Builders of packaging machines, handling gear and small machine tools need a compact AC servo motor for axes that start, stop and reverse all day, and that must hold their load when the supply fails. We make drive components on our own lines, and want to build such a motor with a holding brake and an encoder, 20,000 a year. It runs on our existing drive, which guards against overload. Customers swap it as one unit, so its mounting and plugs are fixed.

We have lines for machining, grinding, gear cutting, press work, winding, moulding and assembly, and regular suppliers of forgings, castings, tube, extrusions, sheet metal, powder metal, springs, rubber, circuit boards and coatings. Materials, bought parts and labour should cost no more than 140 euros a motor.

| Need | Target or limit |
|---|---|
| Output | 750 W: 2.39 N m at 3,000 rpm without pause; 7.16 N m for 3 s; 5,000 rpm at most |
| Drive | 200 V; 4.4 A continuous, 13.4 A peak |
| Rotor inertia | 1.0 kg cm² at most |
| Brake | holds 2.39 N m without power; free at 24 V DC ± 10 %; 1° of play at most |
| Encoder | 8,192 counts a turn; 5 V, serial pair |
| Shaft loads | 392 N radial, 5 mm from the tip, with 147 N axial; bearings last 20,000 h at 3,000 rpm |
| Body | within 80 mm square, but for cable exits and labels; 210 mm behind the mounting face at most |
| Mass | 4.8 kg at most |
| Mounting | 80 mm square flange; pilot 70 h7, 3 mm high; four M6 on a 90 mm circle |
| Shaft | 16 h6, tip 40 mm from the face, key 5 x 5 x 30 |
| Plugs | M23 on short leads: 6-pin power, 17-pin encoder |
| Surroundings | 0 to 40 °C, dust and water jets: IP55, the shaft's exit excepted |

---

## A narrow window for the winding

At 4.4 A the motor must give 2.39 N m, so it needs 0.54 N m/A with hot magnets, plus its own friction. At 5,000 rpm (524 rad/s) its voltage must stay under 200 V, which allows 200 × √3 / 524 = 0.66 N m/A with cold magnets. I aim for 0.57 hot and 0.63 cold.

The side load acts 47 mm ahead of the front bearing's middle, and the bearings stand 94 mm apart. The front one carries 392 × 141 / 94 = 588 N, the rear one 196 N.

## Five choices that set the layout

| Choice | Taken | Alternative, and why it loses |
|---|---|---|
| Stator | twelve separate teeth, wound in the open | One-piece ring, wound by needle: a 2.5 mm lane takes 30 of a slot's 83 mm². The 80 wires need 61 mm² even packed as squares, and the liners 11 mm² more. |
| Rotor | 35.2 mm over the magnets, 58 mm long | 40 mm across and 45 mm long, for the same torque: 0.85 kg cm², and with shaft and brake about 1.05. |
| Brake | springs close it, a magnet opens it | Permanent-magnet brake: it opens only within a band of current. Supply and a coil at 0 to 120 °C together vary the current 1.8 to 1. |
| Encoder | closed unit on its own bearings | Disc on the motor shaft: 167 mm from the fixed bearing, steel and aluminium part by 0.12 mm at 60 K, against an optical gap of 0.15 mm. |
| Frame | extrusion | Casting: 1.5° of core draft over 85 mm leaves 2.2 mm extra to bore at one end, where pores open. The extrusion needs 1.4 mm at most. |

## Five housings on one centre line

Flange, frame, bearing bracket, brake housing and encoder cover are 20, 85, 6.5, 44.5 and 33.5 mm long, 189.5 mm in all. Each joint has a spigot with an O-ring. Aluminium keeps the mass down and carries heat to the flange.

The body has four 48 mm flats at 80 mm, and corners relieved to a 79 mm round. A 10 mm M6 head on the 90 mm circle thus clears the frame by 0.5 mm. Four M4 x 100 screws in the ears clamp the frame between flange and bracket, with 13 mm of thread in the flange.

## Teeth and magnets

Each tooth is 116 sheets of 0.5 mm, with 40 turns of 0.8 mm wire. Four coils in series make a phase, in star. The teeth close into a ring, the frame is shrunk on with 0.08 mm of interference, and resin ties copper to frame.

Twelve slots and eight poles cog every 15°, so two rows of magnets stand 7.5° apart to oppose each other. At 5,000 rpm each 6.8 g magnet pulls outward with 0.0068 × 0.016 × 524² = 30 N. A 0.2 mm glass-fibre wrap holds them at 8 × 30 N / (2π × 5.8 mm²) = 7 MPa, a small part of its strength, and leaves 0.4 mm of air gap.

## Shaft and bearings

A 6204 in front is fixed by a shoulder, a circlip and a plate on its outer ring. A 6201 behind floats against a 50 N wave washer. At 32 mm across it passes the 36.4 mm stator bore, so the whole rotor enters from the front.

The worst axial load in front is 147 + 50 = 197 N. The equivalent load is 0.56 × 588 + 1.95 × 197 = 713 N. With a rating of 12.8 kN that gives about 32,000 h at 3,000 rpm. The rear bearing, with about 220 N on a rating of 6.8 kN, lasts longer.

The shaft's 16 mm end bends most at its step, 31.5 mm from the load: 12.3 N m / 402 mm³ = 31 MPa. Notches may make that four times as much, about 120 MPa; C45 bears about 250 MPa in rotating bending.

## A brake that fails closed

| | Needed | Given |
|---|---|---|
| Holding torque | 2.39 N m | 215 N × 2 faces × 23.8 mm × 0.4 = 4.1 N m |
| Pull to open, hot, at 21.6 V | 215 N | estimated 420 N at a 0.20 mm gap, 335 N at 0.24 mm |

Six springs give 36 N each. The lining still holds the load if its friction falls to 0.24. The coil takes 24² / 75 = 7.7 W. Three ground spacers set the gap and keep the armature from turning.

The disc slides on a square hub. Its 0.06 mm of play allows 0.49°, and the armature's notches add 0.19°.

## Keeping dust and growth off the code disc

A glass disc with 2,048 lines, read in quadrature, gives 8,192 counts. It runs in a cast cup, closed by the circuit board, on two sealed bearings. An Oldham cross drives it, so the motor shaft can move lengthwise. Slotted feet turn the unit 8° each way to match it to the magnets.

## Leads that must be plugged in blind corners

The power cores pass a slot in the bracket. The phases lie 220° round the bearing boss, which is enough slack to plug them in with the bracket 75 mm back. The earth ends on a bare spot face. The encoder's wires have a loop too, so the cover can stand off. A hexagon ring crimped to each lead sits in a pocket and takes pull and twist.

## Pieces and processes

At 20,000 a year, and for the price, dies pay where they save cutting.

| Pieces | Material | Process, and what it asks |
|---|---|---|
| Flange, bracket, brake housing, cover, encoder base | A380 | die casting; draft, fits turned |
| Frame | 6063-T6 | extrusion; one section, bored |
| Laminations | M400-50A | stamped, bonded |
| Bobbin ends, coil bobbin | PBT-GF30 V0 | moulded |
| Liners, separators, labels | PET | formed or die-cut |
| Shaft; encoder shaft | C45; stainless 303 | turned, ground |
| Rotor cores, brake hub | sintered steel | pressed with keyways, bores reamed |
| Magnet body | S235 | turned, pole faces ground |
| Armature, brake plate, bearing retainer | S235 | stamped; the brake's two ground |
| Friction disc | DC01, phenolic lining | stamped, broached; lining moulded on |
| Spacers | 11SMnPb30 | turned, ends ground |
| Brake springs | spring steel | coiled |
| Coupling cross | PPS-GF40 | moulded, lands milled |
| Power cap, encoder outlet | PA6-GF30 V0 | moulded |
| Gasket, bushes | NBR | cut or moulded |
| Boards | FR4 | etched |

Bearings, magnets, optics, keys, circlips, O-rings, screws, plugs and couplers are bought.

## Assembly and service

1. Wind the teeth, close the ring, solder on the connection board, fit the frame and cast the resin.
2. Build the rotor with its bearings and flange, and slide it in.
3. Screw the brake to the bracket, plug in the phases and fit the tie screws.
4. Open the brake with 24 V and press on the hub, whose taper centres the disc. Close the housing.
5. Fit the encoder, turn it to the magnets, and close cover and outlets.

The encoder comes out from the rear by itself. The brake comes off with the bracket, once the power cap and the brake housing are off, its hub is drawn (threads for a puller aren't in the model yet) and the tie screws are out.

## Check against the brief

| Target | Verdict |
|---|---|
| 2.39 N m continuous | to be tested: 0.57 × 4.4 = 2.51, less about 0.1 lost |
| 7.16 N m peak | to be tested: estimated 7.2 |
| 5,000 rpm on 200 V | to be tested: 0.63 / √3 × 524 = 190 V cold, so little torque is left there |
| Inertia 1.0 kg cm² | estimated 0.86, to be tested |
| Brake holds 2.39 N m | met by calculation, 4.1; worn friction to be tested |
| Brake opens at 24 V ± 10 % | to be tested |
| Brake play 1° | met, 0.7°, while the hub's play stays under 0.09 mm |
| 8,192 counts, 5 V, serial pair | counts and 5 V met; the controller and driver for the serial pair are still to be placed on the board |
| Shaft loads, 20,000 h | fatigue life met by calculation, 32,000 h; grease life when warm to be worked out |
| 80 mm square, 210 mm | met, 80 and 189.5 mm |
| 4.8 kg | met, 4.3 kg |
| Mounting, shaft, plugs | met: pilot 70 h7 x 3, four 7 mm holes on 90 mm; 16 h6, 40 mm, key 5 x 5 x 30; M23, 6 and 17 pins |
| IP55, 0 to 40 °C | to be tested |
| 20,000 a year | dies and presses suit it; line rate to be proven |
| 140 euros | not costed; parts and labour must be priced before release; served by the extruded frame, castings, sintered parts and open winding |

Weak spots that stay open:

- Torque has about 1 % in hand. A 2 mm longer stack would add 3 %, but bring the 190 V to 197 V; the choice must be worked out before release.
- Hot and at 21.6 V, the magnet only matches the springs at a 0.32 mm gap. A brake that starts at 0.24 mm has 0.08 mm of wear to spend, so it may hold but not stop the axis routinely. The buyer must say how often it will catch a moving axis; the wear is then to be worked out, and may call for a stronger coil.
- The coupling cross must be picked by gauge for each motor; that time belongs in cost and line rate.
- The phase plug is rated 8.5 A and sees 13.4 A for 3 s. Its maker must allow that, or a larger plug replace it.
- The winding has no temperature sensor and relies on the drive. Its heat at 4.4 A in 40 °C air has to be calculated and compared with the drive's trip.
- The shaft's exit is a 0.3 mm gap with no seal, which the brief excepts.

design.py (build123d, millimetres) builds the pieces and their assembly, and ends with product, the parts list, where each made piece names the folder of its shop programs. Its other words: bodies: what moves as one, the first standing still; joins: how the copies of a body hold; joints: a tree, each at 0 in the pose drawn; after: joints that move first; stops: copies that meet at the end of a range; springs: their two ends; cables: drawn only; order: each copy with the way it comes from, and how far; show: about six seconds of the product at work; stands: false if it is held, hung or bolted down; mounted: what a wall, door or bench holds; carries: the load of its use; yearly: how many are made in a year; spec: the ratings, loads, sizes and flows of such a product; drives: what moves each axis; tools: tool points with their payload. Part 1 of 3:

FILE: design.py
"""750 W AC servo motor with an 80 mm flange, a spring-applied brake and an optical encoder.

Every piece on the motor's centre line is built with z along the shaft, toward the rear, and y up.
Names that end in _AT are distances behind the mounting face, except TONGUE_AT, which is a radius.
"""

import functools
import math

from build123d import *


# ---- Body
SIDE = 80
FLAT = 48  # each of the four flat sides
WAIST = 79  # across the relieved corners
EDGE_R = 2
DRAFT = 0.5  # outside of the die castings
CORE_DRAFT, PIN_DRAFT = 3, 2.2  # their short walls, bosses and ribs, and their cored holes
STOCK = 0.5  # on their machined faces
LEAD_IN = 0.5
ROOT_R = 0.4  # in turned corners
FRAME_AT, BRACKET_AT, HOUSING_AT, COVER_AT, REAR_AT = 20, 105, 111.5, 156, 189.5
EAR = (20, 36)  # a screw in an ear; tie screws and cover screws take turns
M3_CLEAR, M4_CLEAR = 3.4, 4.4
SMALL_SPIGOT, LARGE_SPIGOT, SPIGOT_L = 73, 75, 3.5
SPIGOT_PLAY = 0.04
MOUTH_L = 4  # bore that takes a spigot
CORD, GROOVE_FROM, GROOVE_W, GROOVE_DEPTH = 1, 0.9, 1.4, 0.8  # O-ring and its groove

# ---- Front flange
PLATE_T, PLATE_R = 8, 7
PILOT_D, PILOT_H = 70, 3  # 70 h7 pilot of an 80 mm servo flange
BOLT_CIRCLE, BOLT_HOLE = 90, 7  # for four M6
BOLT_SEAT_D, BOLT_SEAT_DEPTH = 10.5, 0.3
RECESS_D, RECESS_DEPTH = 50, 1
SEAL_SEAT_D, LIP_FROM, LIP_TO, LIP_BORE = 40, 1, 3.3, 20.5
FLANGE_FLOOR, FLANGE_ROOM_D, FLANGE_BOSS_D = 1.5, 68, 53
RIB_W, RIB_TOP, BOSS_W = 2.5, 15, 6.5
RETAINER_CIRCLE, RETAINER_SEAT_D, RETAINER_SEAT_AT = 56, 6.5, 2
RETAINER_D, RETAINER_BORE, RETAINER_T = 64, 41, 3
NIP = 0.15  # the bearing stands proud of its boss, so that the retainer always clamps it
EAR_CORE_D, EAR_CORE_DEPTH, TIE_CORE_DEPTH, TIE_LEAD_D, TIE_LEAD_L = 5, 14, 6.5, 3.2, 9  # cored ears
CAST_R = 0.8  # at the roots of ribs and bosses

# ---- Bearings: bore, inner ring, outside, width
FRONT_BEARING, FRONT_BEARING_AT = (20, 28.6, 47, 14), 5  # 6204, fixed
REAR_BEARING, REAR_BEARING_AT = (12, 18.4, 32, 10), 101  # 6201, floating
RACE_DEPTH = 0.8
REAR_WAVE = dict(outside=31.6, bore=26.4, t=0.4, high=1.6)  # 50 N of preload
SHOULDER_AT = FRONT_BEARING_AT + FRONT_BEARING[3]

# ---- Stator: 12 teeth, 40 turns each, four coils in series to a phase, in star; 0.63 N m/A cold, 0.57 with magnets at 100 C, and 0.84 ohm a phase
TEETH, STACK_AT, STACK_L = 12, 31, 58
SHEET = 0.5
STATOR_D, STATOR_BORE, SHRINK = LARGE_SPIGOT, 36.4, 0.08
TOOTH_W, TIP_Y, YOKE_Y, SLOT_OPENING = 7, 20, 32, 2.2
TONGUE_AT, TONGUE_R, TONGUE_PLAY, SLOT_R, TIP_R = 35.3, 0.7, 0.02, 0.5, 0.3
PEG_Y, PEG_D, PEG_L, PEG_PLAY = 33.5, 2, 2.5, 0.15
FILM, LINER_TIP, LINER_YOKE, LINER_DRAFT = 0.3, 5.2, 8.2, 1.5
LINER_LAP = 2  # the liner stands out of the slot and laps the bobbin end: 2.3 mm from copper to iron
SEPARATOR_T, SEPARATOR_W, SEPARATOR_L, SEPARATOR_R = 0.25, 12, 66, 27  # between the two phases of a slot
SADDLE_H, SADDLE_R, CHEEK_H, POST_H = 3, 1, 6.8, 8  # bobbin end
INNER_CHEEK, OUTER_CHEEK, POST = (9.6, 1.2), (15, 3), (3.6, 1.6)  # width and thickness
PIN_X, PIN_D, PIN_FROM, PIN_L = 4, 1.2, 3, 7.5
COIL_GAP, COIL_CLEAR, WIRE_D = 0.25, 0.65, 0.8
BOARD_T, RING_BOARD_D, RING_BOARD_BORE = 1.6, 72, 38
PIN_HOLE = 1.6
PHASE_R, PHASE_ANGLE = 25.3, 328  # mouth of the phases' socket
PHASE_PIN_Y, PHASE_HOLE, PHASE_PEG_Y, PHASE_PEG_D = 8.92, 1.02, 4.6, 3  # its pins and peg, behind the mouth: Molex 43650
RESIN_FROM, RESIN_BORE, RESIN_WEB = 23.7, 37, 2
EXTRUDED_BORE = 72.2
RING_BOARD_AT = STACK_AT + STACK_L + POST_H
LINER_L = STACK_L + 2 * LINER_LAP

# ---- Shaft and rotor
TIP_AT, OUTPUT_D, OUTPUT_TO = -40, 16, -3.5  # 16 h6
KEY_W, KEY_L, KEYWAY_DEPTH, KEY_GRIP = 5, 30, 3, 0.03  # DIN 6885, keyways P9
NECK_D, SHOULDER_D, COLLAR_D, COLLAR_L, REAR_SHOULDER_D = 19.9, 25, 31, 2, 17
SEAT_OVER, HUB_OVER, SLIP = 0.01, 0.02, 0.02  # on the bearing seats, in the brake hub, and in slip fits
RELIEF_W, RELIEF_DEPTH = 1.3, 0.25
BRAKE_SHAFT_D, HUB_SEAT_D, TAIL_D, TAIL_FROM, TAIL_TO, CENTRE_D = 11.8, 10, 9.8, 155.5, 157.5, 4
SMALL_KEY_W, SMALL_KEYWAY_DEPTH, SMALL_KEYWAY_H, HUB_KEY_L, CORE_KEY_L = 3, 1.8, 1.4, 6, 36  # DIN 6885
FRONT_CLIP = dict(t=1.2, lug=4, back=2.6, hole=2, wide=4, groove=19, gap=3.6)  # DIN 471
HUB_CLIP = dict(t=1, lug=3.3, back=1.8, hole=1.5, wide=3, groove=9.6, gap=2.4)  # DIN 471
CLIP_PLAY = 0.1
CORE_D, CORE_BORE, CORE_RIB_W, CORE_RIB_H = 29, 20, 1.4, 0.8
POLES, SKEW, MAGNET_ARC, CROWN_D, MAGNET_FACE_R, MAGNET_RISE = 8, 7.5, 39, 35.2, 10, 0.1
WRAP_T, ROW_GAP = 0.2, 0.2
ROW_L = STACK_L / 2

# ---- Bearing bracket
BRACKET_L = HOUSING_AT - BRACKET_AT
TIE_NOTCH_R, TIE_NOTCH_L = 3.9, 4.5
BRACKET_ROOM_D, BRACKET_BOSS_D, WEB_FROM = 68, 37, 7
LEAD_SLOT_L, LEAD_SLOT_W = 8.6, 4.4  # under the power cap
SLEEVE_T, SLEEVE_L, SLEEVE_PROUD = 0.25, 7.5, 0.7  # it covers both edges of that slot
EARTH_R, EARTH_ANGLE, LUG_ANGLE = 27, 52, 145
EARTH_FACE, EARTH_FACE_D = 3.5, 8  # spot-faced and left bare, so that the lug lies on metal
COIL_HOLE_R, COIL_HOLE_ANGLE, WEB_HOLE_D = 23.5, 195, 8  # the brake's socket looks through the web
SCREW_ANGLE = 30  # first of the brake housing's three screws and of the encoder's three posts
HOUSING_SCREW_R, HOUSING_TAP, HOUSING_DRILL = 33, 6.5, 8
CAP_TAP, CAP_DRILL = 4.3, 5.1  # blind, so that no water follows the screws
LUG_T, LOCK_WASHER_D, LOCK_WASHER_T = 0.75, 5.6, 1  # DIN 7980

# ---- Brake: six springs give 215 N; two faces of 23.8 mm mean radius hold 4.1 N m at the lining's friction of 0.4, and 2.45 N m at 0.24.
# The coil has 75 ohm. At 120 C and 21.6 V it pulls with 420 N across 0.20 mm, 335 N across 0.24 and 215 N across 0.32; at 24 V, 215 N across 0.36.
BRAKE_AT = HOUSING_AT + SPIGOT_L
MAGNET_D, MAGNET_BORE, MAGNET_L, MAGNET_PILOT_D, MAGNET_PILOT_L = 68, 14, 25, 24, 2
POLE_RELIEF = 0.03  # the inner pole lies lower than the outer, so that remanence can't hold the brake open
SCALLOP_R, SCALLOP_D = 35, 8  # the housing screws pass the magnet
MOUNT_R, MOUNT_TAP, MOUNT_DRILL = 29, 8, 9  # screws into the magnet's back
POCKET_ID, POCKET_OD, POCKET_DEPTH, POTTING_SINK = 32, 52, 19.5, 0.3
BOBBIN_D, BOBBIN_BORE, BOBBIN_L, BOBBIN_WALL, BOBBIN_NOTCH = 51, 32.2, 18.5, 0.9, 3
COIL_HOLE_D, COIL_SLEEVE_T = 4, 0.2  # way of the coil's ends
BRAKE_R = 30  # circle of the springs and spacers
SPRING_D, SPRING_WIRE, SPRING_COILS, SPRING_FREE, SPRING_HOLE, SPRING_DEPTH = 5, 0.9, 10, 17.9, 5.5, 14
STACK_TAP, STACK_DRILL = 8.5, 10.5
AIR_GAP, ARMATURE_T, BRAKE_PLATE_T, GRIND = 0.2, 4.8, 2.8, 0.1
BRAKE_PLATE_BORE, NOTCH_W, NOTCH_R = 30, 6.1, 1.5
ARMATURE_BORE, BRAKE_PLATE_D = MAGNET_BORE, MAGNET_D  # the armature covers both poles
DISC_D, DISC_T, LINING_ID = 53, 5, 42  # the finished disc is faced to 0.02
DISC_CORE_D, DISC_CORE_T, DISC_NOTCHES, DISC_NOTCH_D = 49, 2, 6, 4  # the lining keys into the notches
SPACER_D, SPACER_BORE = 6, 3.3
HUB_L, HUB_AF, HUB_R, HUB_PLAY, HUB_CLEAR = 7, 20, 3, 0.06, 0.5  # with the notches, 0.7 degrees of backlash
HUB_LEAD = 0.8  # more than the disc can float between the spacers
POLE_FACE_AT = BRAKE_AT + MAGNET_L
POCKET_AT = POLE_FACE_AT - POCKET_DEPTH
ARMATURE_AT = POLE_FACE_AT + AIR_GAP
DISC_AT = ARMATURE_AT + ARMATURE_T
HUB_AT = DISC_AT + HUB_CLEAR
BRAKE_PLATE_AT = DISC_AT + DISC_T
LINING_T = (DISC_T - DISC_CORE_T) / 2
SPACER_L = BRAKE_PLATE_AT - POLE_FACE_AT  # ground, for a new gap of 0.20 to 0.24
SPRING_FITTED = SPRING_DEPTH + AIR_GAP

# ---- Brake housing and encoder cover
HOUSING_L, COVER_L = COVER_AT - HOUSING_AT, REAR_AT - COVER_AT
HOUSING_WALL, HOUSING_DRAFT, HOUSING_BOSS_H = 4, 1.5, 1.5
COVER_EDGE_R = 1
COVER_NOTCH_R, COVER_NOTCH_L = 3.3, 8.5
COVER_WALL, COVER_DRAFT, COVER_RIB_Y, COVER_RIB_H, COVER_RIB_FROM = 2.5, 1.8, 32, 5.4, 4.3
COVER_TAP, COVER_DRILL = 6.5, 8
OUTLET_TAP, OUTLET_DRILL = 4.8, 5.6  # blind, so that no water follows the screws
PLUG_WINDOW = (9.6, 6.6)  # under the outlet: the encoder lead's plug passes

# ---- Encoder: 2048 lines, 8192 counts a turn. A closed unit on two sealed bearings of its own, aligned before it is fitted.
# An Oldham cross drives it, so neither the shaft's end float and growth nor the brake's dust reach the disc.
ENCODER_AT = COVER_AT + SPIGOT_L
CROSS_D, CROSS_T, CROSS_PLAY = 12, 1.8, 0.4  # the play is on each side
TANG_W, TANG_H, TANG_GRIP, TANG_LEAD = 2.5, 2.7, 0.005, 0.4  # snug in their slots, for no backlash
TANG_LAND, TANG_WAIST = 1.2, 2.2  # a tang bears only at its ends, so that it slides lightly; its waist holds the grease
DISC_BEARING, DISC_BEARING_AT, DISC_BEARING_FLANGE = (8, 10.6, 16, 5), 164.4, (18, 1.1)  # 688 in front, F688 behind
DISC_WAVE = dict(outside=15.6, bore=12.8, t=0.2, high=0.9)  # 20 N of preload
DISC_CLIP = dict(t=0.8, wide=1, groove=7.6, gap=1.5)  # snap ring SW 8
DISC_SEAT_OVER, DISC_SHOULDER_D, DISC_SHOULDER_L, DISC_SEAT_D, DISC_SEAT_T = 0.005, 10, 0.5, 16, 2
DISC_BOSS_D, DISC_BOSS_L = 9.8, 1.5  # leaves room to centre the pattern before the glue sets
CODE_D, CODE_BORE, CODE_T = 34, 10, 1
CODE_GAP = 0.15  # the lamp's 2 degrees shift a shadow by 5 um here, an eighth of the lines' pitch
MASK_W, MASK_T, SENSOR_W, SENSOR_T = 4, 0.5, 5, 0.9
TRACK_R, LAMP_ANGLE, LAMP_HOLE = 14.5, 210, 4.8
LAMP_D, LAMP_L, LAMP_FLANGE, LAMP_PITCH = 4.7, 5.2, (5.4, 0.3), 2.54  # TO-46 with a lens
BASE_D, BASE_SKIRT_D, CUP_D, BASE_DRAFT = 44, 39.4, 37, 1.5
BASE_PILOT_D, BASE_PILOT_L, DECK_FROM, DECK_T, PAD_D = 20, 2, 12.2, 2, 21
POST_R, POST_D, POST_TAP, POST_DRILL = 22, 6.5, 7.5, 9
DOWEL_D, DOWEL_L, DOWEL_DEPTH, DOWEL_BOSS_D, DOWEL_ANGLE = 2, 6, 4, 5, 120  # they locate the board
FOOT_R, FOOT_L, FOOT_W, FOOT_T, TRIM = 29.5, 68, 16.6, 3, 8  # the unit turns 8 degrees each way in its slots, 32 electrical
WIRE_NOTCH_W, WIRE_NOTCH_H = 6, 11  # for the lamp's wires
ENCODER_BOARD_D, ENCODER_BOARD_HOLE, BOARD_DOWEL_HOLE = 52, 3.2, 2.1
SOCKET_R, LAMP_SOCKET_R = 18, 21  # mouths of the board's two sockets
DISC_HUB_AT = TAIL_TO + CROSS_T + 2 * CROSS_PLAY
FLANGED_BEARING_AT = DISC_BEARING_AT + DISC_BEARING[3] + DISC_WAVE["high"]
DISC_SHOULDER_AT = FLANGED_BEARING_AT + DISC_BEARING[3]
CODE_AT = DISC_SHOULDER_AT + DISC_SHOULDER_L + DISC_SEAT_T
ENCODER_BOARD_AT = CODE_AT + CODE_T + CODE_GAP + MASK_T + SENSOR_T

# ---- Keyed plugs: the socket's sizes, and how far the plug stands out of it
SIGNAL_PLUG = dict(wide=9.5, deep=4.05, high=4.25, ways=5, pitch=1.25, proud=3.1)  # JST GH
LAMP_PLUG = {**SIGNAL_PLUG, "wide": 5.75, "ways": 2}
PHASE_PLUG = dict(wide=12.65, deep=9.9, high=5.6, ways=3, pitch=3, proud=7.7)  # Molex Micro-Fit 3.0
BRAKE_PLUG = dict(wide=5.9, deep=6, high=4.5, ways=2, pitch=2, proud=2)
SOCKET_WALL, SOCKET_PIN, BRAKE_PIN_L = 0.6, 0.6, 3.4

# ---- Outlets; heights count from the body's top
GASKET_T, GASKET_SQUEEZED, GASKET_HOLE = 1, 0.8, 3.2
BEAD_W, BEAD_H = 1, 1.6  # sealant that wells out round the power cap
CAP_FROM, CAP_TO, CAP_W, CAP_EAVES, CAP_RIDGE, CAP_RIDGE_W, CAP_TAIL = 90, 117, 23, 9, 12, 9, 8
CAP_LEDGE, CAP_LEDGE_FROM, CAP_LEDGE_Y, CAP_SCREW_Y = 8, 104.5, 4.3, 7.5
CAP_SCREW_AT = BRACKET_AT + BRACKET_L / 2
CAP_WALL, CAP_TUNNEL_W, CAP_TUNNEL_TO = 1.7, 6.4, 111
CAP_FOOT_D, CAP_HEEL = 5.4, (1, 14)  # the cap stands on the housings with two collars and a heel, so it can't rock
MOULD_DRAFT = 1
POWER_LEAD_D, ENCODER_LEAD_D, POWER_LEAD_H = 7, 6, 5.5
POWER_BUSH_D, ENCODER_BUSH_D, POWER_BUSH_L, ENCODER_BUSH_L, BUSH_SQUEEZE = 9.6, 9, 4.5, 3.2, 0.2
# A hexagon ring is crimped into each jacket and lies in a pocket, which takes pull, push and twist
POWER_ANCHOR, ENCODER_ANCHOR, ANCHOR_PLAY, ANCHOR_RIB = (8.2, 3), (7.2, 2), 0.1, 1.3  # across flats and length
BUSH_FOOT, BUSH_POCKET = 0.7, 3.6  # the outlet squeezes the bush onto the gasket
OUTLET_AT, OUTLET_L, OUTLET_W, OUTLET_H, OUTLET_LEDGE, OUTLET_CROWN_W, OUTLET_SCREW_Y = 163, 12, 27, 7, 3.5, 15, 9.5
OUTLET_BEAD = 0.7
OUTLET_CORES, OUTLET_CORE_D = (6.6, 12), 2.2
WASHER_D, WASHER_BORE, WASHER_T = 6, 3.2, 0.5  # ISO 7092
LABEL_T, LABEL_R = 0.1, 1.5
NAMEPLATE, NAMEPLATE_AT, SIDE_LABEL, SIDE_LABEL_AT, REAR_LABEL = (20.5, 34.5), 53.5, (9.5, 30), 51, (24, 14)

# ---- M23 couplers and wires
COUPLER_L, COUPLER_REAR_D, COUPLER_REAR_L, COUPLER_D, COUPLER_BODY_L, COUPLER_THREAD = 54, 25.5, 26.5, 24, 40, 23
COUPLER_MOUTH_D, COUPLER_MOUTH_L, CONTACT_L = 20, 11, 8
POWER_COUPLER_REAR, POWER_COUPLER_TURN, POWER_COUPLER_DIP = (163.5, 55), 128, 45
ENCODER_COUPLER_REAR, ENCODER_COUPLER_TURN = (49, 76), 28
CORE_WIRE_D, BRAKE_WIRE_D, SIGNAL_WIRE_D = 1.7, 1.2, 0.9

LOW = (Align.CENTER, Align.CENTER, Align.MIN)
HIGH = (Align.CENTER, Align.CENTER, Align.MAX)


def slope(degrees):
    return math.tan(math.radians(degrees))


def polar(radius, degrees):
    return radius * math.cos(math.radians(degrees)), radius * math.sin(math.radians(degrees))


def circle_of(radius, count, first=0):
    return [polar(radius, first + 360 * k / count) for k in range(count)]


def pinwheel(x, y):
    return [(x, y), (-y, x), (-x, -y), (y, -x)]


TIE_SCREWS = pinwheel(-EAR[0], EAR[1])
COVER_SCREWS = pinwheel(*EAR)
FLANGE_BOLTS = circle_of(BOLT_CIRCLE / 2, 4, 45)
RETAINER_SCREWS = circle_of(RETAINER_CIRCLE / 2, 3, SCREW_ANGLE + 60)
HOUSING_SCREWS = circle_of(HOUSING_SCREW_R, 3, SCREW_ANGLE)
SCALLOPS = circle_of(SCALLOP_R, 3, SCREW_ANGLE)
BRAKE_SCREWS = circle_of(MOUNT_R, 3)
SPACERS = circle_of(BRAKE_R, 3, SCREW_ANGLE + 60)
SPRINGS = circle_of(BRAKE_R, 6, SCREW_ANGLE + 30)
POSTS = circle_of(POST_R, 3, SCREW_ANGLE)
DOWELS = circle_of(POST_R, 2, DOWEL_ANGLE)
FEET = circle_of(FOOT_R, 2)
EARTH = polar(EARTH_R, EARTH_ANGLE)
COIL_HOLE = polar(COIL_HOLE_R, COIL_HOLE_ANGLE)
LAMP = polar(TRACK_R, LAMP_ANGLE)
PIN_R, PIN_ANGLE = math.hypot(PIN_X, PEG_Y), math.degrees(math.atan2(PIN_X, PEG_Y))
PHASE_PADS = [tuple(Vector(PHASE_R + k * PHASE_PLUG["pitch"], PHASE_PIN_Y).rotate(Axis.Z, PHASE_ANGLE))[:2] for k in (1, 0, -1)]
PHASE_PEG = tuple(Vector(PHASE_R, PHASE_PEG_Y).rotate(Axis.Z, PHASE_ANGLE))[:2]
COVER_INSET = HOUSING_L * slope(DRAFT)  # the cover carries on the brake housing's taper
COVER_TOP = SIDE / 2 - COVER_INSET - (OUTLET_AT - COVER_AT) * slope(DRAFT)


def section(corners, plane=Plane.XZ):
    """A closed outline through (radius, z) corners; a third number rounds that corner."""
    with BuildSketch(plane) as outline:
        Polygon(*[corner[:2] for corner in corners], align=None)
        for r, z, *radius in corners:
            if radius:
                fillet(outline.vertices().sort_by_distance((r, z, 0))[0], radius[0])
    return outline.sketch


def body_outline(z, inset=0.0):
    """Four flats, with the corners relieved down to the waist for the mounting bolts."""
    with BuildSketch(Plane.XY.offset(z)) as outline:
        Circle(WAIST / 2 - inset)
        Rectangle(SIDE - 2 * inset, FLAT - 2 * inset)
        Rectangle(FLAT - 2 * inset, SIDE - 2 * inset)
        fillet(outline.vertices(), EDGE_R)
    return outline.sketch


def drafted_body(length, inset=0.0):
    """The outline as a die casting has it: from its front stock, narrowing toward the rear."""
    with BuildPart() as body:
        extrude(body_outline(-STOCK, inset), amount=STOCK + length)
        draft(body.faces() - body.faces().filter_by(Axis.Z), Plane.XY.offset(-STOCK), DRAFT)
    return body.part


def notches(screws, radius, z):
    """Room for a screw's head, open to both sides of its ear."""
    with BuildSketch(Plane.XY.offset(z)) as outline:
        with Locations(*[(x + math.copysign(radius, x), y + math.copysign(radius, y)) for x, y in screws]):
            RectangleRounded(4 * radius, 4 * radius, radius)
    return outline.sketch


def spigot(d, z, way=1):
    """Corners of a spigot, from its root on the joint face at z to its end."""
    r, end = (d - SPIGOT_PLAY) / 2, z + way * SPIGOT_L
    return [(r, z, ROOT_R), (r, end - way * LEAD_IN), (r - LEAD_IN * slope(30), end)]


def groove(d, z, way=1):
    """Corners of the O-ring groove in that spigot."""
    near, far, floor = z + way * GROOVE_FROM, z + way * (GROOVE_FROM + GROOVE_W), d / 2 - GROOVE_DEPTH
    return [(d / 2, near), (floor, near), (floor, far), (d / 2, far)]


def mouth(d, z, way=1):
    """Corners of the lead-in of a bore that starts at z."""
    return [(d / 2 + LEAD_IN, z), (d / 2, z + way * LEAD_IN)]


def drill(places, d, depth, tap=None, tap_depth=None):
    """Blind holes that end in the drill's point, and their thread at the major diameter."""
    r = d / 2
    top = [(tap / 2, 0), (tap / 2, -tap_depth), (r, -tap_depth)] if tap else [(r, 0)]
    with BuildPart() as hole:
        revolve(section([(0, 0), *top, (r, -depth), (0, -depth - r * slope(20))]), Axis.Z)
    return [Pos(place) * hole.part for place in places]


def top_threads(x, top, z, depth, tap_depth):
    """Two blind M3 in the body's top, at x to each side."""
    return [Pos(0, top, z) * Rot(-90, 0, 0) * hole for hole in drill([(-x, 0), (x, 0)], 2.5, depth, 3, tap_depth)]


def core_pins(places, z, d, depth):
    """Tapered pins of the die that stand on z, with rounded tips."""
    tip = d / 2 - abs(depth) * slope(PIN_DRAFT)
    with BuildPart() as pin:
        revolve(section([(0, z), (d / 2, z), (tip, z + depth, 0.5), (0, z + depth)]), Axis.Z)
    return [Pos(place) * pin.part for place in places]


# Turned faces of the castings, each from the outside inward
OUTSIDE = 56
FLANGE_FRONT = [(OUTSIDE, 0), (PILOT_D / 2, 0, ROOT_R), (PILOT_D / 2, LEAD_IN - PILOT_H), (PILOT_D / 2 - LEAD_IN, -PILOT_H)]
FLANGE_REAR = [(OUTSIDE, FRAME_AT), *spigot(SMALL_SPIGOT, FRAME_AT)]
FLANGE_BORE = [(FLANGE_ROOM_D / 2, FRAME_AT + SPIGOT_L), (FLANGE_ROOM_D / 2, SHOULDER_AT - NIP, ROOT_R), *mouth(FRONT_BEARING[2], SHOULDER_AT - NIP, -1),
               (FRONT_BEARING[2] / 2, FRONT_BEARING_AT, 0.2), (LIP_BORE / 2, FRONT_BEARING_AT), (LIP_BORE / 2, -PILOT_H)]
BRACKET_FRONT = [(OUTSIDE, 0), *spigot(LARGE_SPIGOT, 0, -1)]
BRACKET_REAR = [(OUTSIDE, BRACKET_L), *spigot(SMALL_SPIGOT, BRACKET_L)]
WAVE_SEAT = REAR_BEARING_AT + REAR_BEARING[3] + REAR_WAVE["high"] - BRACKET_AT
BRACKET_BORE = [*mouth(REAR_BEARING[2] + SLIP, -SPIGOT_L), ((REAR_BEARING[2] + SLIP) / 2, WAVE_SEAT, 0.2), (MAGNET_PILOT_D / 2, WAVE_SEAT), (MAGNET_PILOT_D / 2, BRACKET_L + SPIGOT_L)]
HOUSING_REAR = [(OUTSIDE, HOUSING_L), *spigot(LARGE_SPIGOT, HOUSING_L)]
HOUSING_MOUTH = [*mouth(SMALL_SPIGOT, 0), (SMALL_SPIGOT / 2, MOUTH_L, ROOT_R), (SMALL_SPIGOT / 2 - 1, MOUTH_L)]
HOUSING_BORE = [*mouth(BASE_PILOT_D, HOUSING_L + SPIGOT_L, -1), (BASE_PILOT_D / 2, HOUSING_L + SPIGOT_L - HOUSING_WALL - 1)]
COVER_MOUTH = [*mouth(LARGE_SPIGOT, 0), (LARGE_SPIGOT / 2, MOUTH_L, ROOT_R), (LARGE_SPIGOT / 2 - 1, MOUTH_L)]
FRAME_L = BRACKET_AT - FRAME_AT
FRAME_BORE = [*mouth(STATOR_D, FRAME_L, -1), (STATOR_D / 2, STACK_AT - FRAME_AT, 0.2), (SMALL_SPIGOT / 2, STACK_AT - FRAME_AT), *mouth(SMALL_SPIGOT, 0)[::-1]]


# ---------------------------------------------------------------- housings

@functools.cache
def flange_casting():
    lean, top, face = slope(CORE_DRAFT), FRAME_AT + SPIGOT_L + STOCK, SHOULDER_AT - NIP + STOCK
    room, boss, seat = FLANGE_ROOM_D / 2 - 0.3, FLANGE_BOSS_D / 2, FRONT_BEARING[2] / 2 - 0.3
    pilot, ring, front, lip = PILOT_D / 2 + 0.4, SMALL_SPIGOT / 2 + 0.4, -PILOT_H - STOCK, LIP_BORE / 2 - STOCK
    with BuildPart() as casting:
        with BuildSketch(Plane.XY.offset(-STOCK)):
            RectangleRounded(SIDE, SIDE, PLATE_R)
        extrude(amount=PLATE_T + STOCK, taper=DRAFT)
        add(drafted_body(FRAME_AT + STOCK))
        with Locations(*[(x, y, PLATE_T) for x, y in FLANGE_BOLTS]):
            Cone(BOLT_SEAT_D / 2 - 0.1, BOLT_SEAT_D / 2, BOLT_SEAT_DEPTH, align=HIGH, mode=Mode.SUBTRACT)
        revolve(section([(0, front), (pilot, front), (pilot + PILOT_H * lean, -STOCK), (ring + SPIGOT_L * lean, FRAME_AT + STOCK), (ring, top), (0, top)]), Axis.Z)
        # the room behind: round the bearing boss, in it, and through the lip to the front recess
        recess = RECESS_DEPTH - PILOT_H
        revolve(section([(0, top), (room, top), (room - (top - FLANGE_FLOOR) * slope(2), FLANGE_FLOOR, 1.5),
                         (boss + (face - FLANGE_FLOOR) * slope(2), FLANGE_FLOOR, 1.5), (boss, face), (seat, face),
                         (seat - FRONT_BEARING[3] * slope(2.5), FRONT_BEARING_AT + STOCK, 0.8), (RETAINER_BORE / 2, FRONT_BEARING_AT + STOCK),
                         (RETAINER_BORE / 2 - 0.3, LIP_TO, 0.8), (lip + 0.2, LIP_TO), (lip, LIP_FROM), (SEAL_SEAT_D / 2 - 0.3, LIP_FROM, 0.8),
                         (SEAL_SEAT_D / 2, recess), (RECESS_D / 2 - 0.3, recess, 0.8), (RECESS_D / 2, front), (0, front)]), Axis.Z, mode=Mode.SUBTRACT)
        with BuildSketch(Plane.XY.offset(face)):
            with PolarLocations(seat + 1, 3, SCREW_ANGLE + 60):
                Polygon((0, -BOSS_W / 2 - 1), (room - seat, -BOSS_W / 2), (room - seat, BOSS_W / 2), (0, BOSS_W / 2 + 1), align=None)
        extrude(amount=FLANGE_FLOOR - 1 - face, taper=-2)
        fillet(casting.edges(Select.NEW), CAST_R)
        with BuildSketch(Plane.XY.offset(RIB_TOP)):
            with PolarLocations((boss + room) / 2, 3, SCREW_ANGLE):
                Rectangle(room - boss + 1, RIB_W)
        extrude(amount=FLANGE_FLOOR - 1 - RIB_TOP, taper=-2.5)
        fillet(casting.edges(Select.NEW), CAST_R)
        for places, d, depth in ((COVER_SCREWS, EAR_CORE_D, EAR_CORE_DEPTH), (TIE_SCREWS, EAR_CORE_D, TIE_CORE_DEPTH), (FLANGE_BOLTS, BOLT_HOLE - STOCK, PLATE_T)):
            add(core_pins(places, -STOCK, d, STOCK + depth), mode=Mode.SUBTRACT)
        add(core_pins(TIE_SCREWS, FRAME_AT + STOCK, TIE_LEAD_D, -TIE_LEAD_L), mode=Mode.SUBTRACT)
    return casting.part


def make_front_flange():
    with BuildPart() as flange:
        add(flange_casting())
        revolve(section([*FLANGE_FRONT[::-1], *FLANGE_REAR, *FLANGE_BORE]), Axis.Z, mode=Mode.INTERSECT)
        revolve(section(groove(SMALL_SPIGOT, FRAME_AT)), Axis.Z, mode=Mode.SUBTRACT)
        with Locations(*FLANGE_BOLTS):
            Hole(BOLT_HOLE / 2, PLATE_T)
        with Locations(*RETAINER_SCREWS):
            Hole(M3_CLEAR / 2, FRAME_AT)
            Hole(RETAINER_SEAT_D / 2, RETAINER_SEAT_AT)
            Cylinder(RETAINER_SEAT_D / 2, PILOT_H, align=HIGH, mode=Mode.SUBTRACT)
        with Locations(*TIE_SCREWS):
            Hole(4 / 2, FRAME_AT)
    return flange.part


def make_frame():
    with BuildPart() as frame:
        extrude(body_outline(0), amount=FRAME_L)
        revolve(section([(0, FRAME_L), *FRAME_BORE, (0, 0)]), Axis.Z, mode=Mode.SUBTRACT)
        with Locations(*TIE_SCREWS):
            Hole(M4_CLEAR / 2, FRAME_L)
    return frame.part


@functools.cache
def bracket_casting():
    lean, front, rear = slope(CORE_DRAFT), -SPIGOT_L - STOCK, BRACKET_L + SPIGOT_L + STOCK
    ring, plug, room, boss = LARGE_SPIGOT / 2 + 0.4, SMALL_SPIGOT / 2 + 0.4, BRACKET_ROOM_D / 2, BRACKET_BOSS_D / 2
    seat, hole, fall = REAR_BEARING[2] / 2 - 0.3, MAGNET_PILOT_D / 2 - STOCK, (WEB_FROM - front) * lean
    with BuildPart() as casting:
        add(drafted_body(BRACKET_L + STOCK))
        extrude(notches(TIE_SCREWS, TIE_NOTCH_R - 0.1, BRACKET_L - TIE_NOTCH_L), amount=TIE_NOTCH_L + STOCK, taper=-2, mode=Mode.SUBTRACT)
        revolve(section([(0, front), (ring, front), (ring + SPIGOT_L * lean, -STOCK), (room, -STOCK), (room, BRACKET_L + STOCK),
                         (plug + SPIGOT_L * lean, BRACKET_L + STOCK), (plug, rear), (0, rear)]), Axis.Z)
        revolve(section([(0, front), (room, front), (room - fall, WEB_FROM, 1), (boss + fall, WEB_FROM, 0.8), (boss, front + 0.1), (seat, front + 0.1),
                         (seat - fall, WAVE_SEAT - STOCK, 0.8), (hole + 0.2, WAVE_SEAT - STOCK), (hole, rear), (0, rear)]), Axis.Z, mode=Mode.SUBTRACT)
        with BuildSketch():  # three ribs, which take the screws of the brake housing
            with PolarLocations((boss + room) / 2 + 0.5, 3, SCREW_ANGLE):
                Rectangle(room - boss + 3, BOSS_W)
        extrude(amount=WEB_FROM + 1, taper=-CORE_DRAFT)
        fillet(casting.edges(Select.NEW), CAST_R)
        with Locations((*EARTH, EARTH_FACE - STOCK)):
            Cone(BOSS_W / 2, BOSS_W / 2 + 0.4, WEB_FROM + 1 + STOCK - EARTH_FACE, align=LOW)
        fillet(casting.edges(Select.NEW), CAST_R)
    return casting.part


def make_bearing_bracket():
    rear = BRACKET_L + SPIGOT_L
    with BuildPart() as bracket:
        add(bracket_casting())
        revolve(section([*BRACKET_FRONT, *BRACKET_BORE, *BRACKET_REAR[::-1]]), Axis.Z, mode=Mode.INTERSECT)
        revolve(section(groove(LARGE_SPIGOT, 0, -1)), Axis.Z, mode=Mode.SUBTRACT)
        revolve(section(groove(SMALL_SPIGOT, BRACKET_L)), Axis.Z, mode=Mode.SUBTRACT)
        with Locations(*TIE_SCREWS):
            Hole(M4_CLEAR / 2, BRACKET_L)
        with Locations(*BRAKE_SCREWS):
            Hole(M3_CLEAR / 2, rear)
        with Locations(EARTH):
            Hole(3 / 2, rear)
            Hole(EARTH_FACE_D / 2, EARTH_FACE)
        with Locations(COIL_HOLE):
            Hole(WEB_HOLE_D / 2, rear)
        add(drill([(x, y, rear) for x, y in HOUSING_SCREWS], 2.5, HOUSING_DRILL, 3, HOUSING_TAP), mode=Mode.SUBTRACT)
        with BuildSketch(Plane.XZ.offset(-SIDE / 2)):  # under the power cap: the slot for the cores, and two M3
            with Locations((0, BRACKET_L / 2)):
                SlotOverall(LEAD_SLOT_L, LEAD_SLOT_W)
        extrude(amount=8.5, mode=Mode.SUBTRACT)
        add(top_threads(CAP_SCREW_Y, SIDE / 2, BRACKET_L / 2, CAP_DRILL, CAP_TAP), mode=Mode.SUBTRACT)
    return bracket.part


@functools.cache
def housing_casting():
    rear, floor = HOUSING_L + SPIGOT_L + STOCK, HOUSING_L + SPIGOT_L - HOUSING_WALL
    plug, room, hole = LARGE_SPIGOT / 2 + 0.4, SMALL_SPIGOT / 2 - 0.3, BASE_PILOT_D / 2 - STOCK
    with BuildPart() as casting:
        add(drafted_body(HOUSING_L + STOCK))
        with Locations((0, 0, HOUSING_L + STOCK)):
            Cone(plug + SPIGOT_L * slope(CORE_DRAFT), plug, SPIGOT_L, align=LOW)
        revolve(section([(0, -STOCK), (room, -STOCK), (room - floor * slope(HOUSING_DRAFT), floor, 1), (hole + 0.25, floor), (hole - 0.1, rear), (0, rear)]), Axis.Z, mode=Mode.SUBTRACT)
        with Locations(*[(x, y, floor - HOUSING_BOSS_H) for x, y in FEET]):
            Cone(BOSS_W / 2, BOSS_W / 2 + 0.4, HOUSING_BOSS_H + 1, align=LOW)
    return casting.part


def make_brake_housing():
    rear, stop = HOUSING_L + SPIGOT_L, HOUSING_BORE[-1][1]
    with BuildPart() as housing:
        add(housing_casting())
        revolve(section([(OUTSIDE, 0), *HOUSING_MOUTH, (BASE_PILOT_D / 2, MOUTH_L), (BASE_PILOT_D / 2, stop), *HOUSING_BORE[-2::-1], *HOUSING_REAR[::-1]]), Axis.Z, mode=Mode.INTERSECT)
        revolve(section(groove(LARGE_SPIGOT, HOUSING_L)), Axis.Z, mode=Mode.SUBTRACT)
        with Locations(*[(x, y, rear) for x, y in HOUSING_SCREWS]):
            Hole(M3_CLEAR / 2, HOUSING_WALL + 2)
        with Locations(*[(x, y, rear) for x, y in FEET]):
            Hole(3 / 2, HOUSING_WALL + HOUSING_BOSS_H)
        add(drill([(x, y, HOUSING_L) for x, y in COVER_SCREWS], 2.5, COVER_DRILL, 3, COVER_TAP), mode=Mode.SUBTRACT)
    return housing.part


@functools.cache
def cover_casting():
    room, floor = LARGE_SPIGOT / 2 - 0.3, COVER_L - COVER_WALL
    with BuildPart() as casting:
        add(drafted_body(COVER_L, COVER_INSET))
        fillet(casting.faces().sort_by(Axis.Z)[-1].edges(), COVER_EDGE_R)
        extrude(notches(COVER_SCREWS, COVER_NOTCH_R - 0.1, COVER_L - COVER_NOTCH_L), amount=COVER_NOTCH_L, taper=-2, mode=Mode.SUBTRACT)
        revolve(section([(0, -STOCK), (room, -STOCK), (room - floor * slope(COVER_DRAFT), floor, 1.5), (0, floor)]), Axis.Z, mode=Mode.SUBTRACT)
        with BuildSketch(Plane.XY.offset(COVER_RIB_FROM)):  # two ribs, which take the outlet's screws
            with Locations((0, COVER_RIB_Y + COVER_RIB_H / 2)), GridLocations(2 * OUTLET_SCREW_Y, 0, 2, 1):
                RectangleRounded(BOSS_W, COVER_RIB_H, 1)
        extrude(amount=floor + 0.5 - COVER_RIB_FROM, taper=-COVER_DRAFT)
        fillet(casting.edges(Select.NEW), CAST_R)
    return casting.part


def make_encoder_cover():
    with BuildPart() as cover:
        add(cover_casting())
        revolve(section([(OUTSIDE, 0), *COVER_MOUTH, (0, MOUTH_L), (0, -1), (OUTSIDE, -1)]), Axis.Z, mode=Mode.SUBTRACT)
        with Locations(*COVER_SCREWS):
            Hole(M3_CLEAR / 2, COVER_L)
        with BuildSketch(Plane.XZ.offset(-SIDE / 2)):
            with Locations((0, OUTLET_AT - COVER_AT)):
                SlotOverall(*PLUG_WINDOW)
        extrude(amount=8.5, mode=Mode.SUBTRACT)
        add(top_threads(OUTLET_SCREW_Y, COVER_TOP, OUTLET_AT - COVER_AT, OUTLET_DRILL, OUTLET_TAP), mode=Mode.SUBTRACT)
    return cover.part


def make_bearing_retainer():
    with BuildPart() as retainer:
        with BuildSketch():
            Circle(RETAINER_D / 2)
            Circle(RETAINER_BORE / 2, mode=Mode.SUBTRACT)
            with Locations(*RETAINER_SCREWS):
                Circle(3 / 2, mode=Mode.SUBTRACT)
        extrude(amount=RETAINER_T)
    return retainer.part


# ---------------------------------------------------------------- stator

def make_lamination():
    """One tooth with its twelfth of the yoke; a tongue on one seam, a groove on the other."""
    half, seam, far = TOOTH_W / 2, slope(180 / TEETH), STATOR_D / 2 + 1
    tip = [(y * seam - SLOT_OPENING / 2, y) for y in (STATOR_BORE / 2 - 2, TIP_Y)]
    right = [tip[0], (*tip[1], TIP_R), (half, TIP_Y, TIP_R), (half, YOKE_Y, SLOT_R), (YOKE_Y * seam, YOKE_Y), (far * seam, far)]
    with BuildPart() as lamination:
        with BuildSketch():
            add(section(right + [(-x, *rest) for x, *rest in right[::-1]], Plane.XY))
            Circle((STATOR_D + SHRINK) / 2, mode=Mode.INTERSECT)
            Circle(STATOR_BORE / 2, mode=Mode.SUBTRACT)
            with Locations(polar(TONGUE_AT, 90 - 180 / TEETH)):
                Circle(TONGUE_R)
            with Locations(polar(TONGUE_AT, 90 + 180 / TEETH)):
                Circle(TONGUE_R + TONGUE_PLAY, mode=Mode.SUBTRACT)
            with Locations((0, PEG_Y)):
                Circle(PEG_D / 2, mode=Mode.SUBTRACT)
        extrude(amount=SHEET)
    return lamination.part


def make_front_bobbin_end():
    """Lies on the end of a tooth stack, inside the liners: a saddle for the wire between two cheeks. The origin is the peg's root."""
    half, tip, yoke = TOOTH_W / 2, TIP_Y - PEG_Y, YOKE_Y - PEG_Y
    with BuildPart() as end:
        saddle = [(-half, 0), (half, 0), (half - 0.04, SADDLE_H, SADDLE_R), (0.04 - half, SADDLE_H, SADDLE_R)]
        extrude(section(saddle, Plane.XZ.offset(0.5 - tip)), amount=tip - yoke - 1)
        with BuildSketch():
            with Locations((0, tip - INNER_CHEEK[1] / 2)):
                RectangleRounded(*INNER_CHEEK, 0.4)
            with Locations((0, yoke + OUTER_CHEEK[1] / 2)):
                RectangleRounded(*OUTER_CHEEK, 0.8)
        extrude(amount=CHEEK_H, taper=MOULD_DRAFT)
        Cone(PEG_D / 2 - PEG_PLAY, (PEG_D - PEG_PLAY) / 2, PEG_L, align=HIGH)
    return end.part


def coil_pins():
    return [Pos(x, 0, PIN_FROM) * make_pin(PIN_D, PIN_L) for x in (-PIN_X, PIN_X)]


def make_rear_bobbin_end():
    """The same, with a post for the board, and moulded round the coil's two pins."""
    with BuildPart() as end:
        add(make_front_bobbin_end())
        with Locations((0, YOKE_Y - PEG_Y + 0.2 + POST[1] / 2, CHEEK_H)):
            Box(*POST, POST_H - CHEEK_H, align=LOW)
        add(coil_pins(), mode=Mode.SUBTRACT)
    return end.part


def liner_face(inset, radius):
    """Corners of the liner that far inside the slot's face; its flanges splay, and touch the steel at their ends."""
    x, y0, y1, lean = TOOTH_W / 2 + inset, TIP_Y + inset, YOKE_Y - inset, slope(LINER_DRAFT)
    return [(LINER_TIP, y0), (x, y0 + (LINER_TIP - x) * lean, radius), (x, y1 - (LINER_YOKE - x) * lean, radius), (LINER_YOKE, y1)]


def make_slot_liner():
    """A channel of film along one flank of the tooth; z = 0 is the middle of the stack."""
    with BuildPart() as liner:
        extrude(section([*liner_face(0, 2 * FILM), *liner_face(FILM, FILM)[::-1]], Plane.XY), amount=LINER_L / 2, both=True)
    return liner.part


def make_phase_separator():
    with BuildPart() as separator:
        with BuildSketch():
            RectangleRounded(SEPARATOR_W, SEPARATOR_L, 1)
        extrude(amount=SEPARATOR_T)
    return separator.part


def slot_places():
    """The middle of each slot, for a film that stands upright in it."""
    return [place * Rot(90, 0, 0) * Pos(0, 0, -SEPARATOR_T / 2) for place in PolarLocations(SEPARATOR_R, TEETH, 180 / TEETH)]


def make_coil():
    """The winding of one tooth, with both ends wrapped round their pins; z = 0 is the middle of the stack."""
    near, far, half = TIP_Y + COIL_CLEAR, YOKE_Y - COIL_CLEAR, TOOTH_W / 2 + FILM
    top = STACK_L / 2 + CHEEK_H
    with BuildPart() as coil:
        for y, end in ((near, top - 1.5), (far, top - 0.1)):
            width = y * slope(180 / TEETH) - COIL_GAP
            with BuildSketch(Plane.XZ.offset(-y)):
                RectangleRounded(2 * width, 2 * end, 0.65 * width)
        loft(ruled=True)
        with BuildSketch(Plane.XZ):
            RectangleRounded(2 * half, STACK_L + 2 * SADDLE_H, SADDLE_R)
        extrude(amount=-YOKE_Y, mode=Mode.SUBTRACT)
        for x in (-PIN_X, PIN_X):
            with BuildLine() as tail:
                FilletPolyline((x, far - 2, top - 2.5), (x, far - 2, top + 0.5), (x, PEG_Y - 1, top + 0.5), radius=1)
            with BuildSketch(Plane(tail.line @ 0, z_dir=(0, 0, 1))):
                Circle(WIRE_D / 2)
            sweep(path=tail.line)
            with Locations((x, PEG_Y, top)):
                Cylinder(PIN_D / 2 + WIRE_D, 1, align=LOW)
                Cylinder(PIN_D / 2 + SLIP, 1, align=LOW, mode=Mode.SUBTRACT)
    return coil.part


def make_pin(d, length, edge=None):
    with BuildPart() as pin:
        Cylinder(d / 2, length, align=LOW)
        chamfer(pin.edges().filter_by(GeomType.CIRCLE), edge or d / 5)
    return pin.part


def make_stator_resin(coil, front_end, rear_end, separator):
    """Cast in the frame round a mandrel: it embeds the end turns, and runs through the slots."""
    middle, end, bore = STACK_AT + STACK_L / 2, STACK_AT + STACK_L, RESIN_BORE / 2
    with BuildPart() as resin:
        for outside, z0, z1 in ((SMALL_SPIGOT / 2, RESIN_FROM, STACK_AT), (STATOR_D / 2, end, RING_BOARD_AT)):
            revolve(section([(bore, z0), (outside - SLIP, z0), (outside - SLIP, z1), (bore, z1)]), Axis.Z)
        with BuildSketch(Plane.XY.offset(middle)):
            RegularPolygon(YOKE_Y, TEETH, major_radius=False, rotation=180 / TEETH)
            RegularPolygon(TIP_Y - FILM / 2, TEETH, major_radius=False, rotation=180 / TEETH, mode=Mode.SUBTRACT)
        extrude(amount=LINER_L / 2 + FILM, both=True, mode=Mode.SUBTRACT)
        with BuildSketch(Plane.XY.offset(STACK_AT)):
            with PolarLocations(bore, TEETH, 180 / TEETH):
                Rectangle(TIP_Y - bore, RESIN_WEB, align=(Align.MIN, Align.CENTER))
        extrude(amount=STACK_L)
        add([Pos(0, 0, middle) * place * separator for place in slot_places()], mode=Mode.SUBTRACT)
        for inside in ([Pos(0, PEG_Y, STACK_AT) * FLIP * front_end, Pos(0, PEG_Y, end) * rear_end], [Pos(0, 0, middle) * coil],
                       [Pos(0, PEG_Y, end) * pin for pin in coil_pins()]):
            with PolarLocations(0, TEETH):
                add(inside, mode=Mode.SUBTRACT)
    return resin.solids().sort_by(SortBy.VOLUME)[-1]


def make_connection_board():
    with BuildPart() as board:
        with BuildSketch():
            Circle(RING_BOARD_D / 2)
            Circle(RING_BOARD_BORE / 2, mode=Mode.SUBTRACT)
            with Locations(*circle_of(PIN_R, TEETH, PIN_ANGLE), *circle_of(PIN_R, TEETH, -PIN_ANGLE)):
                Circle(PIN_HOLE / 2, mode=Mode.SUBTRACT)
            with Locations(*PHASE_PADS):
                Circle(PHASE_HOLE / 2, mode=Mode.SUBTRACT)
            with Locations(PHASE_PEG):
                Circle(PHASE_PEG_D / 2, mode=Mode.SUBTRACT)
        extrude(amount=BOARD_T)
    return board.part


# ---------------------------------------------------------------- rotor

def step(d, z, way):
    """Corners of the lead-in of a diameter that starts at z and runs that way."""
    return [(d / 2 - LEAD_IN, z), (d / 2, z + way * LEAD_IN)]


FRONT_SEAT_D, REAR_SEAT_D = FRONT_BEARING[0] + SEAT_OVER, REAR_BEARING[0] + SEAT_OVER
CORE_SEAT_D, HUB_PRESS_D = CORE_BORE - SLIP, HUB_SEAT_D + HUB_OVER
FRONT_GROOVE_AT = FRONT_BEARING_AT - FRONT_CLIP["t"] - CLIP_PLAY
REAR_SEAT_TO = REAR_BEARING_AT + REAR_BEARING[3]
# Outline of the shaft from each end to the collar
SHAFT_FRONT = [*step(OUTPUT_D, TIP_AT, 1), (OUTPUT_D / 2, OUTPUT_TO, ROOT_R), *step(NECK_D, OUTPUT_TO, 1), (NECK_D / 2, FRONT_GROOVE_AT),
               (FRONT_SEAT_D / 2, FRONT_BEARING_AT), (FRONT_SEAT_D / 2, SHOULDER_AT), *step(SHOULDER_D, SHOULDER_AT, 1),
               (SHOULDER_D / 2, STACK_AT - COLLAR_L, ROOT_R), *step(COLLAR_D, STACK_AT - COLLAR_L, 1), (COLLAR_D / 2, STACK_AT)]

SHAFT_REAR = [*step(TAIL_D, TAIL_TO, -1), (TAIL_D / 2, TAIL_FROM), (HUB_PRESS_D / 2, TAIL_FROM - 1),
              (HUB_PRESS_D / 2, HUB_AT, ROOT_R), (BRAKE_SHAFT_D / 2, HUB_AT), (BRAKE_SHAFT_D / 2, REAR_SEAT_TO + 1), (REAR_SEAT_D / 2, REAR_SEAT_TO),
              (REAR_SEAT_D / 2, REAR_BEARING_AT), *step(REAR_SHOULDER_D, REAR_BEARING_AT, -1), (REAR_SHOULDER_D / 2, STACK_AT + STACK_L, ROOT_R),
              *step(CORE_SEAT_D, STACK_AT + STACK_L, -1), (CORE_SEAT_D / 2, STACK_AT, ROOT_R), (COLLAR_D / 2, STACK_AT)]
# Floor diameter, start and width of the two circlip grooves and the two grinding reliefs
SHAFT_GROOVES = [(FRONT_CLIP["groove"], FRONT_GROOVE_AT, FRONT_CLIP["t"] + CLIP_PLAY),
                 (FRONT_BEARING[0] - 2 * RELIEF_DEPTH, SHOULDER_AT - RELIEF_W, RELIEF_W),
                 (REAR_BEARING[0] - 2 * RELIEF_DEPTH, REAR_BEARING_AT, RELIEF_W),
                 (HUB_CLIP["groove"], HUB_AT + HUB_L, HUB_CLIP["t"] + CLIP_PLAY)]
# Middle, length and seat diameter of the keys of the rotor cores and of the brake hub
SMALL_KEYS = [(STACK_AT + ROW_L, CORE_KEY_L, CORE_BORE), (HUB_AT + HUB_L / 2, HUB_KEY_L, HUB_SEAT_D)]


def turned_groove(d, z, width):
    return section([(d / 2, z), (d / 2 + 2, z), (d / 2 + 2, z + width), (d / 2, z + width)])


def make_shaft():
    """z = 0 is the mounting face. The keyways look down, and the slot for the encoder's cross lies square to them."""
    centre = CENTRE_D / 2 / slope(30)
    with BuildPart() as shaft:
        revolve(section([(0, TIP_AT + centre), (CENTRE_D / 2, TIP_AT), *SHAFT_FRONT, *SHAFT_REAR[-2::-1], (CENTRE_D / 2, TAIL_TO), (0, TAIL_TO - centre)]), Axis.Z)
        for sizes in SHAFT_GROOVES:
            revolve(turned_groove(*sizes), Axis.Z, mode=Mode.SUBTRACT)
        with BuildSketch(Plane.XZ.offset(OUTPUT_D / 2 - KEYWAY_DEPTH)):
            with Locations((0, TIP_AT)):
                SlotOverall(2 * KEY_L, KEY_W - KEY_GRIP, rotation=90)
        for z, length, seat in SMALL_KEYS:
            with BuildSketch(Plane.XZ.offset(seat / 2 - SMALL_KEYWAY_DEPTH)):
                with Locations((0, z)):
                    SlotOverall(length, SMALL_KEY_W - KEY_GRIP, rotation=90)
        extrude(amount=KEY_W, mode=Mode.SUBTRACT)
        with Locations((0, 0, TAIL_TO)):
            Box(CROSS_D, TANG_W, TANG_H, align=HIGH, mode=Mode.SUBTRACT)
    return shaft.part


def keyed_bore(d, undersize=0.0):
    with BuildSketch() as bore:
        Circle((d - undersize) / 2)
        Rectangle(SMALL_KEY_W + SLIP, d / 2 + SMALL_KEYWAY_H, align=(Align.CENTER, Align.MAX))
    return bore.sketch


def countersinks(d, length):
    """The lead-ins at both ends of a bore."""
    return [section([(0, z), *mouth(d, z, way), (0, z + way * LEAD_IN)]) for z, way in ((0, 1), (length, -1))]


def core_outline():
    with BuildSketch() as outline:
        Circle(CORE_D / 2)
        with PolarLocations(CORE_D / 2, POLES, 180 / POLES - SKEW / 2):
            RectangleRounded(2 * CORE_RIB_H, CORE_RIB_W, 0.3)
    return outline.sketch


def make_rotor_core():
    """Its ribs space one row of magnets. They stand half the skew off the keyway, so the second core, turned end for end, skews its row."""
    with BuildPart() as core:
        extrude(core_outline(), amount=ROW_L)
        extrude(keyed_bore(CORE_BORE), amount=ROW_L, mode=Mode.SUBTRACT)
        for lead_in in countersinks(CORE_BORE, ROW_L):
            revolve(lead_in, Axis.Z, mode=Mode.SUBTRACT)
    return core.part


def make_magnet():
    """A loaf-shaped arc, thinner at its edges, with a narrow land on its crown."""
    with BuildPart() as magnet:
        with BuildSketch():
            Polygon((0, 0), polar(CROWN_D, 90 - MAGNET_ARC / 2), polar(CROWN_D, 90 + MAGNET_ARC / 2), align=None)
            with Locations((0, CROWN_D / 2 + MAGNET_RISE - MAGNET_FACE_R)):
                Circle(MAGNET_FACE_R, mode=Mode.INTERSECT)
            Circle(CROWN_D / 2, mode=Mode.INTERSECT)
            Circle(CORE_D / 2 + SLIP, mode=Mode.SUBTRACT)
        extrude(amount=ROW_L - ROW_GAP)
    return magnet.part


def make_ring(outside, bore, length):
    with BuildPart() as ring:
        with BuildSketch():
            Circle(outside / 2)
            Circle(bore / 2, mode=Mode.SUBTRACT)
        extrude(amount=length)
    return ring.part


# ---------------------------------------------------------------- brake

MAGNET_FRONT = [(MAGNET_D / 2, LEAD_IN), (MAGNET_D / 2 - LEAD_IN, 0), ((MAGNET_PILOT_D - SPIGOT_PLAY) / 2, 0, 0.2), *step(MAGNET_PILOT_D - SPIGOT_PLAY, -MAGNET_PILOT_L, 1)[::-1]]


def make_magnet_body():
    with BuildPart() as body:
        revolve(section([*MAGNET_FRONT, (MAGNET_BORE / 2, -MAGNET_PILOT_L), (MAGNET_BORE / 2, MAGNET_L), *step(MAGNET_D, MAGNET_L, -1)]), Axis.Z)
        with BuildSketch(Plane.XY.offset(MAGNET_L)):
            Circle(POCKET_OD / 2)
            Circle(POCKET_ID / 2, mode=Mode.SUBTRACT)
        extrude(amount=-POCKET_DEPTH, mode=Mode.SUBTRACT)
        with Locations((0, 0, MAGNET_L)):
            Cylinder(POCKET_OD / 2, POLE_RELIEF, align=HIGH, mode=Mode.SUBTRACT)
        with Locations(*[(x, y, MAGNET_L) for x, y in SPRINGS]):
            Hole(SPRING_HOLE / 2, SPRING_DEPTH)
        with Locations(*SCALLOPS):
            Hole(SCALLOP_D / 2, MAGNET_L)
        with Locations(COIL_HOLE):
            Hole(COIL_HOLE_D / 2, MAGNET_L - POCKET_DEPTH)
        add(drill([(x, y, MAGNET_L) for x, y in SPACERS], 2.5, STACK_DRILL, 3, STACK_TAP), mode=Mode.SUBTRACT)
        add([FLIP * hole for hole in drill([(-x, y) for x, y in BRAKE_SCREWS], 2.5, MOUNT_DRILL, 3, MOUNT_TAP)], mode=Mode.SUBTRACT)
    return body.part


BOBBIN_TUBE_D = BOBBIN_BORE + 2 * BOBBIN_WALL


def make_coil_bobbin():
    """The notch in its front flange leads the coil's ends out."""
    bore, tube, rim = BOBBIN_BORE / 2, BOBBIN_TUBE_D / 2, BOBBIN_D / 2
    edge = BOBBIN_WALL - (rim - tube) * slope(MOULD_DRAFT)
    with BuildPart() as bobbin:
        revolve(section([(bore + BOBBIN_L * slope(DRAFT), 0), (rim, 0), (rim, edge), (tube, BOBBIN_WALL), (tube, BOBBIN_L - BOBBIN_WALL),
                         (rim, BOBBIN_L - edge), (rim, BOBBIN_L), (bore, BOBBIN_L)]), Axis.Z)
        with BuildSketch():
            with Locations((rim, 0)):
                SlotCenterToCenter(BOBBIN_D - 2 * COIL_HOLE_R, BOBBIN_NOTCH)
        extrude(amount=BOBBIN_WALL, mode=Mode.SUBTRACT)
    return bobbin.part


def make_coil_potting():
    """Poured round the wound bobbin, and over it."""
    inner, outer, rim, top = POCKET_ID / 2 + SLIP, POCKET_OD / 2 - SLIP, BOBBIN_D / 2 + SLIP, POCKET_DEPTH - POTTING_SINK
    with BuildPart() as potting:
        revolve(section([(rim, 0), (outer, 0), (outer, top), (inner, top), (inner, BOBBIN_L), (rim, BOBBIN_L)]), Axis.Z)
    return potting.part


def notched_ring(count, bore):
    """Outline of armature and brake plate, with notches for the spacers and the housing screws."""
    with BuildSketch() as outline:
        Circle(BRAKE_PLATE_D / 2)
        with PolarLocations(BRAKE_R + NOTCH_W, count, SCREW_ANGLE):
            SlotCenterToCenter(2 * NOTCH_W, NOTCH_W, mode=Mode.SUBTRACT)
        fillet([v for v in outline.vertices() if math.hypot(v.X, v.Y) > BRAKE_PLATE_D / 2 - 0.01 and abs(v.Y) > 1], NOTCH_R)
        Circle(bore / 2, mode=Mode.SUBTRACT)
    return outline.sketch


def make_armature():
    with BuildPart() as armature:
        extrude(notched_ring(6, ARMATURE_BORE), amount=ARMATURE_T)
    return armature.part


def make_brake_plate():
    with BuildPart() as plate:
        extrude(notched_ring(3, BRAKE_PLATE_BORE), amount=BRAKE_PLATE_T)
        with Locations(*SPACERS):
            Hole(M3_CLEAR / 2, BRAKE_PLATE_T)
    return plate.part


def make_disc_core():
    with BuildPart() as core:
        with BuildSketch():
            Circle(DISC_CORE_D / 2)
            with PolarLocations(DISC_CORE_D / 2, DISC_NOTCHES, SCREW_ANGLE):
                Circle(DISC_NOTCH_D / 2, mode=Mode.SUBTRACT)
            RectangleRounded(HUB_AF + HUB_PLAY, HUB_AF + HUB_PLAY, HUB_R - 1, mode=Mode.SUBTRACT)
        extrude(amount=DISC_CORE_T)
    return core.part


def make_lining():
    """Moulded round the rim of the core."""
    with BuildPart() as lining:
        add(make_ring(DISC_D, LINING_ID, DISC_T))
        with Locations((0, 0, LINING_T)):
            add(make_disc_core(), mode=Mode.SUBTRACT)
    return lining.part


def hub_blank(stock=0.0):
    """The square, with that stock round it, and the taper that centres the disc as the hub goes in."""
    with BuildPart() as blank:
        with BuildSketch():
            RectangleRounded(HUB_AF + 2 * stock, HUB_AF + 2 * stock, HUB_R + stock)
        extrude(amount=HUB_L)
        chamfer(blank.faces().sort_by(Axis.Z)[0].edges(), HUB_LEAD + stock)
    return blank.part
